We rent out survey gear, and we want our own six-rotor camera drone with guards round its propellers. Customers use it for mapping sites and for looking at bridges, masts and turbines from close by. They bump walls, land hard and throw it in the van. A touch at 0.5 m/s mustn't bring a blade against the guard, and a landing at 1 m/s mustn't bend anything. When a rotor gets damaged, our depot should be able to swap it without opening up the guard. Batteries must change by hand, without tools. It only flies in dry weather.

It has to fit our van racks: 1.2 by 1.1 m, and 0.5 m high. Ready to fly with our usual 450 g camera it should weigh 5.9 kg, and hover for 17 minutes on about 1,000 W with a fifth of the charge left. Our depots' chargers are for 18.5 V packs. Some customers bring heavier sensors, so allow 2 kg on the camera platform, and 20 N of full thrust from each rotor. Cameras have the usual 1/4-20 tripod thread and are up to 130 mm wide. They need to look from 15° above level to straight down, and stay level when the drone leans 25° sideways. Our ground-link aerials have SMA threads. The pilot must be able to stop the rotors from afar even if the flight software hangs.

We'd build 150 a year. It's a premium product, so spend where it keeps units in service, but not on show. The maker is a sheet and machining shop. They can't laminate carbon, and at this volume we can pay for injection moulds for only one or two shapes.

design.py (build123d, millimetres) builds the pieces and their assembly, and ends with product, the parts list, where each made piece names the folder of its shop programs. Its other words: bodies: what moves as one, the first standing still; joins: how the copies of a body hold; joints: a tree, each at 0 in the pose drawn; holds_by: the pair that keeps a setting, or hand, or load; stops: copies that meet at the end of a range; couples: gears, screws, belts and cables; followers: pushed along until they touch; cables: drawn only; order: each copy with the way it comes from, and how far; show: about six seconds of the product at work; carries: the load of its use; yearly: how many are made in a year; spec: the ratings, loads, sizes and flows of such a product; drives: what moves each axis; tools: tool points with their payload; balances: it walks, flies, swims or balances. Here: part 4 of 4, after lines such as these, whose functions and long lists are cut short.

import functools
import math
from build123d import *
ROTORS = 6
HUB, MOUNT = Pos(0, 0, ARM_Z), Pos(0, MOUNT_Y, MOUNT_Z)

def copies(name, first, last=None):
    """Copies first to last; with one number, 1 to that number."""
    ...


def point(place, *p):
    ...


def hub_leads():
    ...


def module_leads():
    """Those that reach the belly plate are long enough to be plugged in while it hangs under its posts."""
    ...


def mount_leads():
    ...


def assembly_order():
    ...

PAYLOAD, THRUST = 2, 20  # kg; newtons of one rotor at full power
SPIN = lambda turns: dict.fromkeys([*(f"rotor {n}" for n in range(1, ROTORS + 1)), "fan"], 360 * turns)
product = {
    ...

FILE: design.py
    "drives": [
        # 600 rpm/V gives 0.016 N m an ampere: 21 A steady, 28 A at most, 8,500 rpm under load
        *[{"joint": f"rotor {n}", "by": [f"Motor stator-{n}", f"Motor bell-{n}"], "rated": 0.33, "peak": 0.45, "speed": 51000, "brake": False} for n in range(1, ROTORS + 1)],
        # a third of the servo's 2 N m in steady use, doubled by the belt
        *[{"joint": axis, "by": [f"Servo case-{n}", f"Servo output-{n}"], "rated": 1.3, "peak": 3.6, "speed": 120, "brake": False} for n, axis in enumerate(("roll", "pitch"), 1)],
    ],
    "tools": [{"on": "Tray-1", "at": point(MOUNT, 0, 0, 0), "payload_kg": PAYLOAD}],
    # Rails, all from the power board:
    #   18.5 V, 61 A in hover with the camera and 170 A for seconds: two protected 5S packs in parallel, by XT90 plugs and 10 AWG leads with ring lugs; unplugging them isolates the craft.
    #     Six 30 A fuses, XT30 sockets and 14 AWG pairs feed the 40 A speed controllers, so that a short in one leaves five running.
    #     Three 16 AWG phases in each spar feed a motor: 15 A in hover, 28 A at most.
    #   5 V, 1.5 A: step-down converter, fused at both ends; by the link cable to the flight board. Satellite receiver, radios and sonar each have a resettable fuse there.
    #   6.8 V, 5 A: fused step-down converter; roll and pitch servo, each with a 3 A fuse and its pulse from the flight board, through the mount's GX16 plug.
    #   12 V, 1.5 A: fused step-down converter; a 1 A fuse to the camera, through the same plug with trigger and video; a 0.5 A fuse to video transmitter and fan.
    # Radios, satellite receiver, sonar, servos and camera each have a lead of several cores, with supply, return and signals; the aerials' leads are coaxial.
    # All eight pulses leave the flight board through a gate, which the flight software can't open. The latching arming switch, lit while it is on, must be on, and the stop
    # channel of the control receiver off: otherwise no pulse gets out and the motors stop. So the pilot stops the rotors from afar. The buzzer, on a transistor, sounds each change.
    # The fan blows outside air over the power board and the speed controllers, and out through the slots in the lower skin.
    # The motors have no brakes and no encoders; each servo has its own potentiometer.
    "cables": hub_leads() + module_leads() + mount_leads(),
    "order": assembly_order(),
    "show": [
        {"move": {**SPIN(2), "pitch": -45}, "seconds": 1.2, "steady": True},
        {"move": {**SPIN(5), "roll": 25}, "seconds": 1.2, "steady": True},
        {"move": {**SPIN(8), "roll": -25, "pitch": -100}, "seconds": 1.4, "steady": True},
        {"move": {**SPIN(11), "roll": 0}, "seconds": 1.1, "steady": True},
        {"move": {**SPIN(14), "pitch": 0}, "seconds": 1.3, "steady": True},
    ],
    # Watts and hours hold for the craft as drawn, hovering with mount and camera, with a fifth of the charge in reserve.
    "spec": {"size": [1050, 960, 450], "grams": 7100, "volts": 18.5, "watts": 1120, "run_hours": 0.26,
             "loads": [{"on": seat, "newtons": THRUST, "way": [0, 0, 1]} for seat in copies("Motor seat", ROTORS)]},
    "carries": [{"on": ["Tray-1"], "newtons": 10 * PAYLOAD}],
}
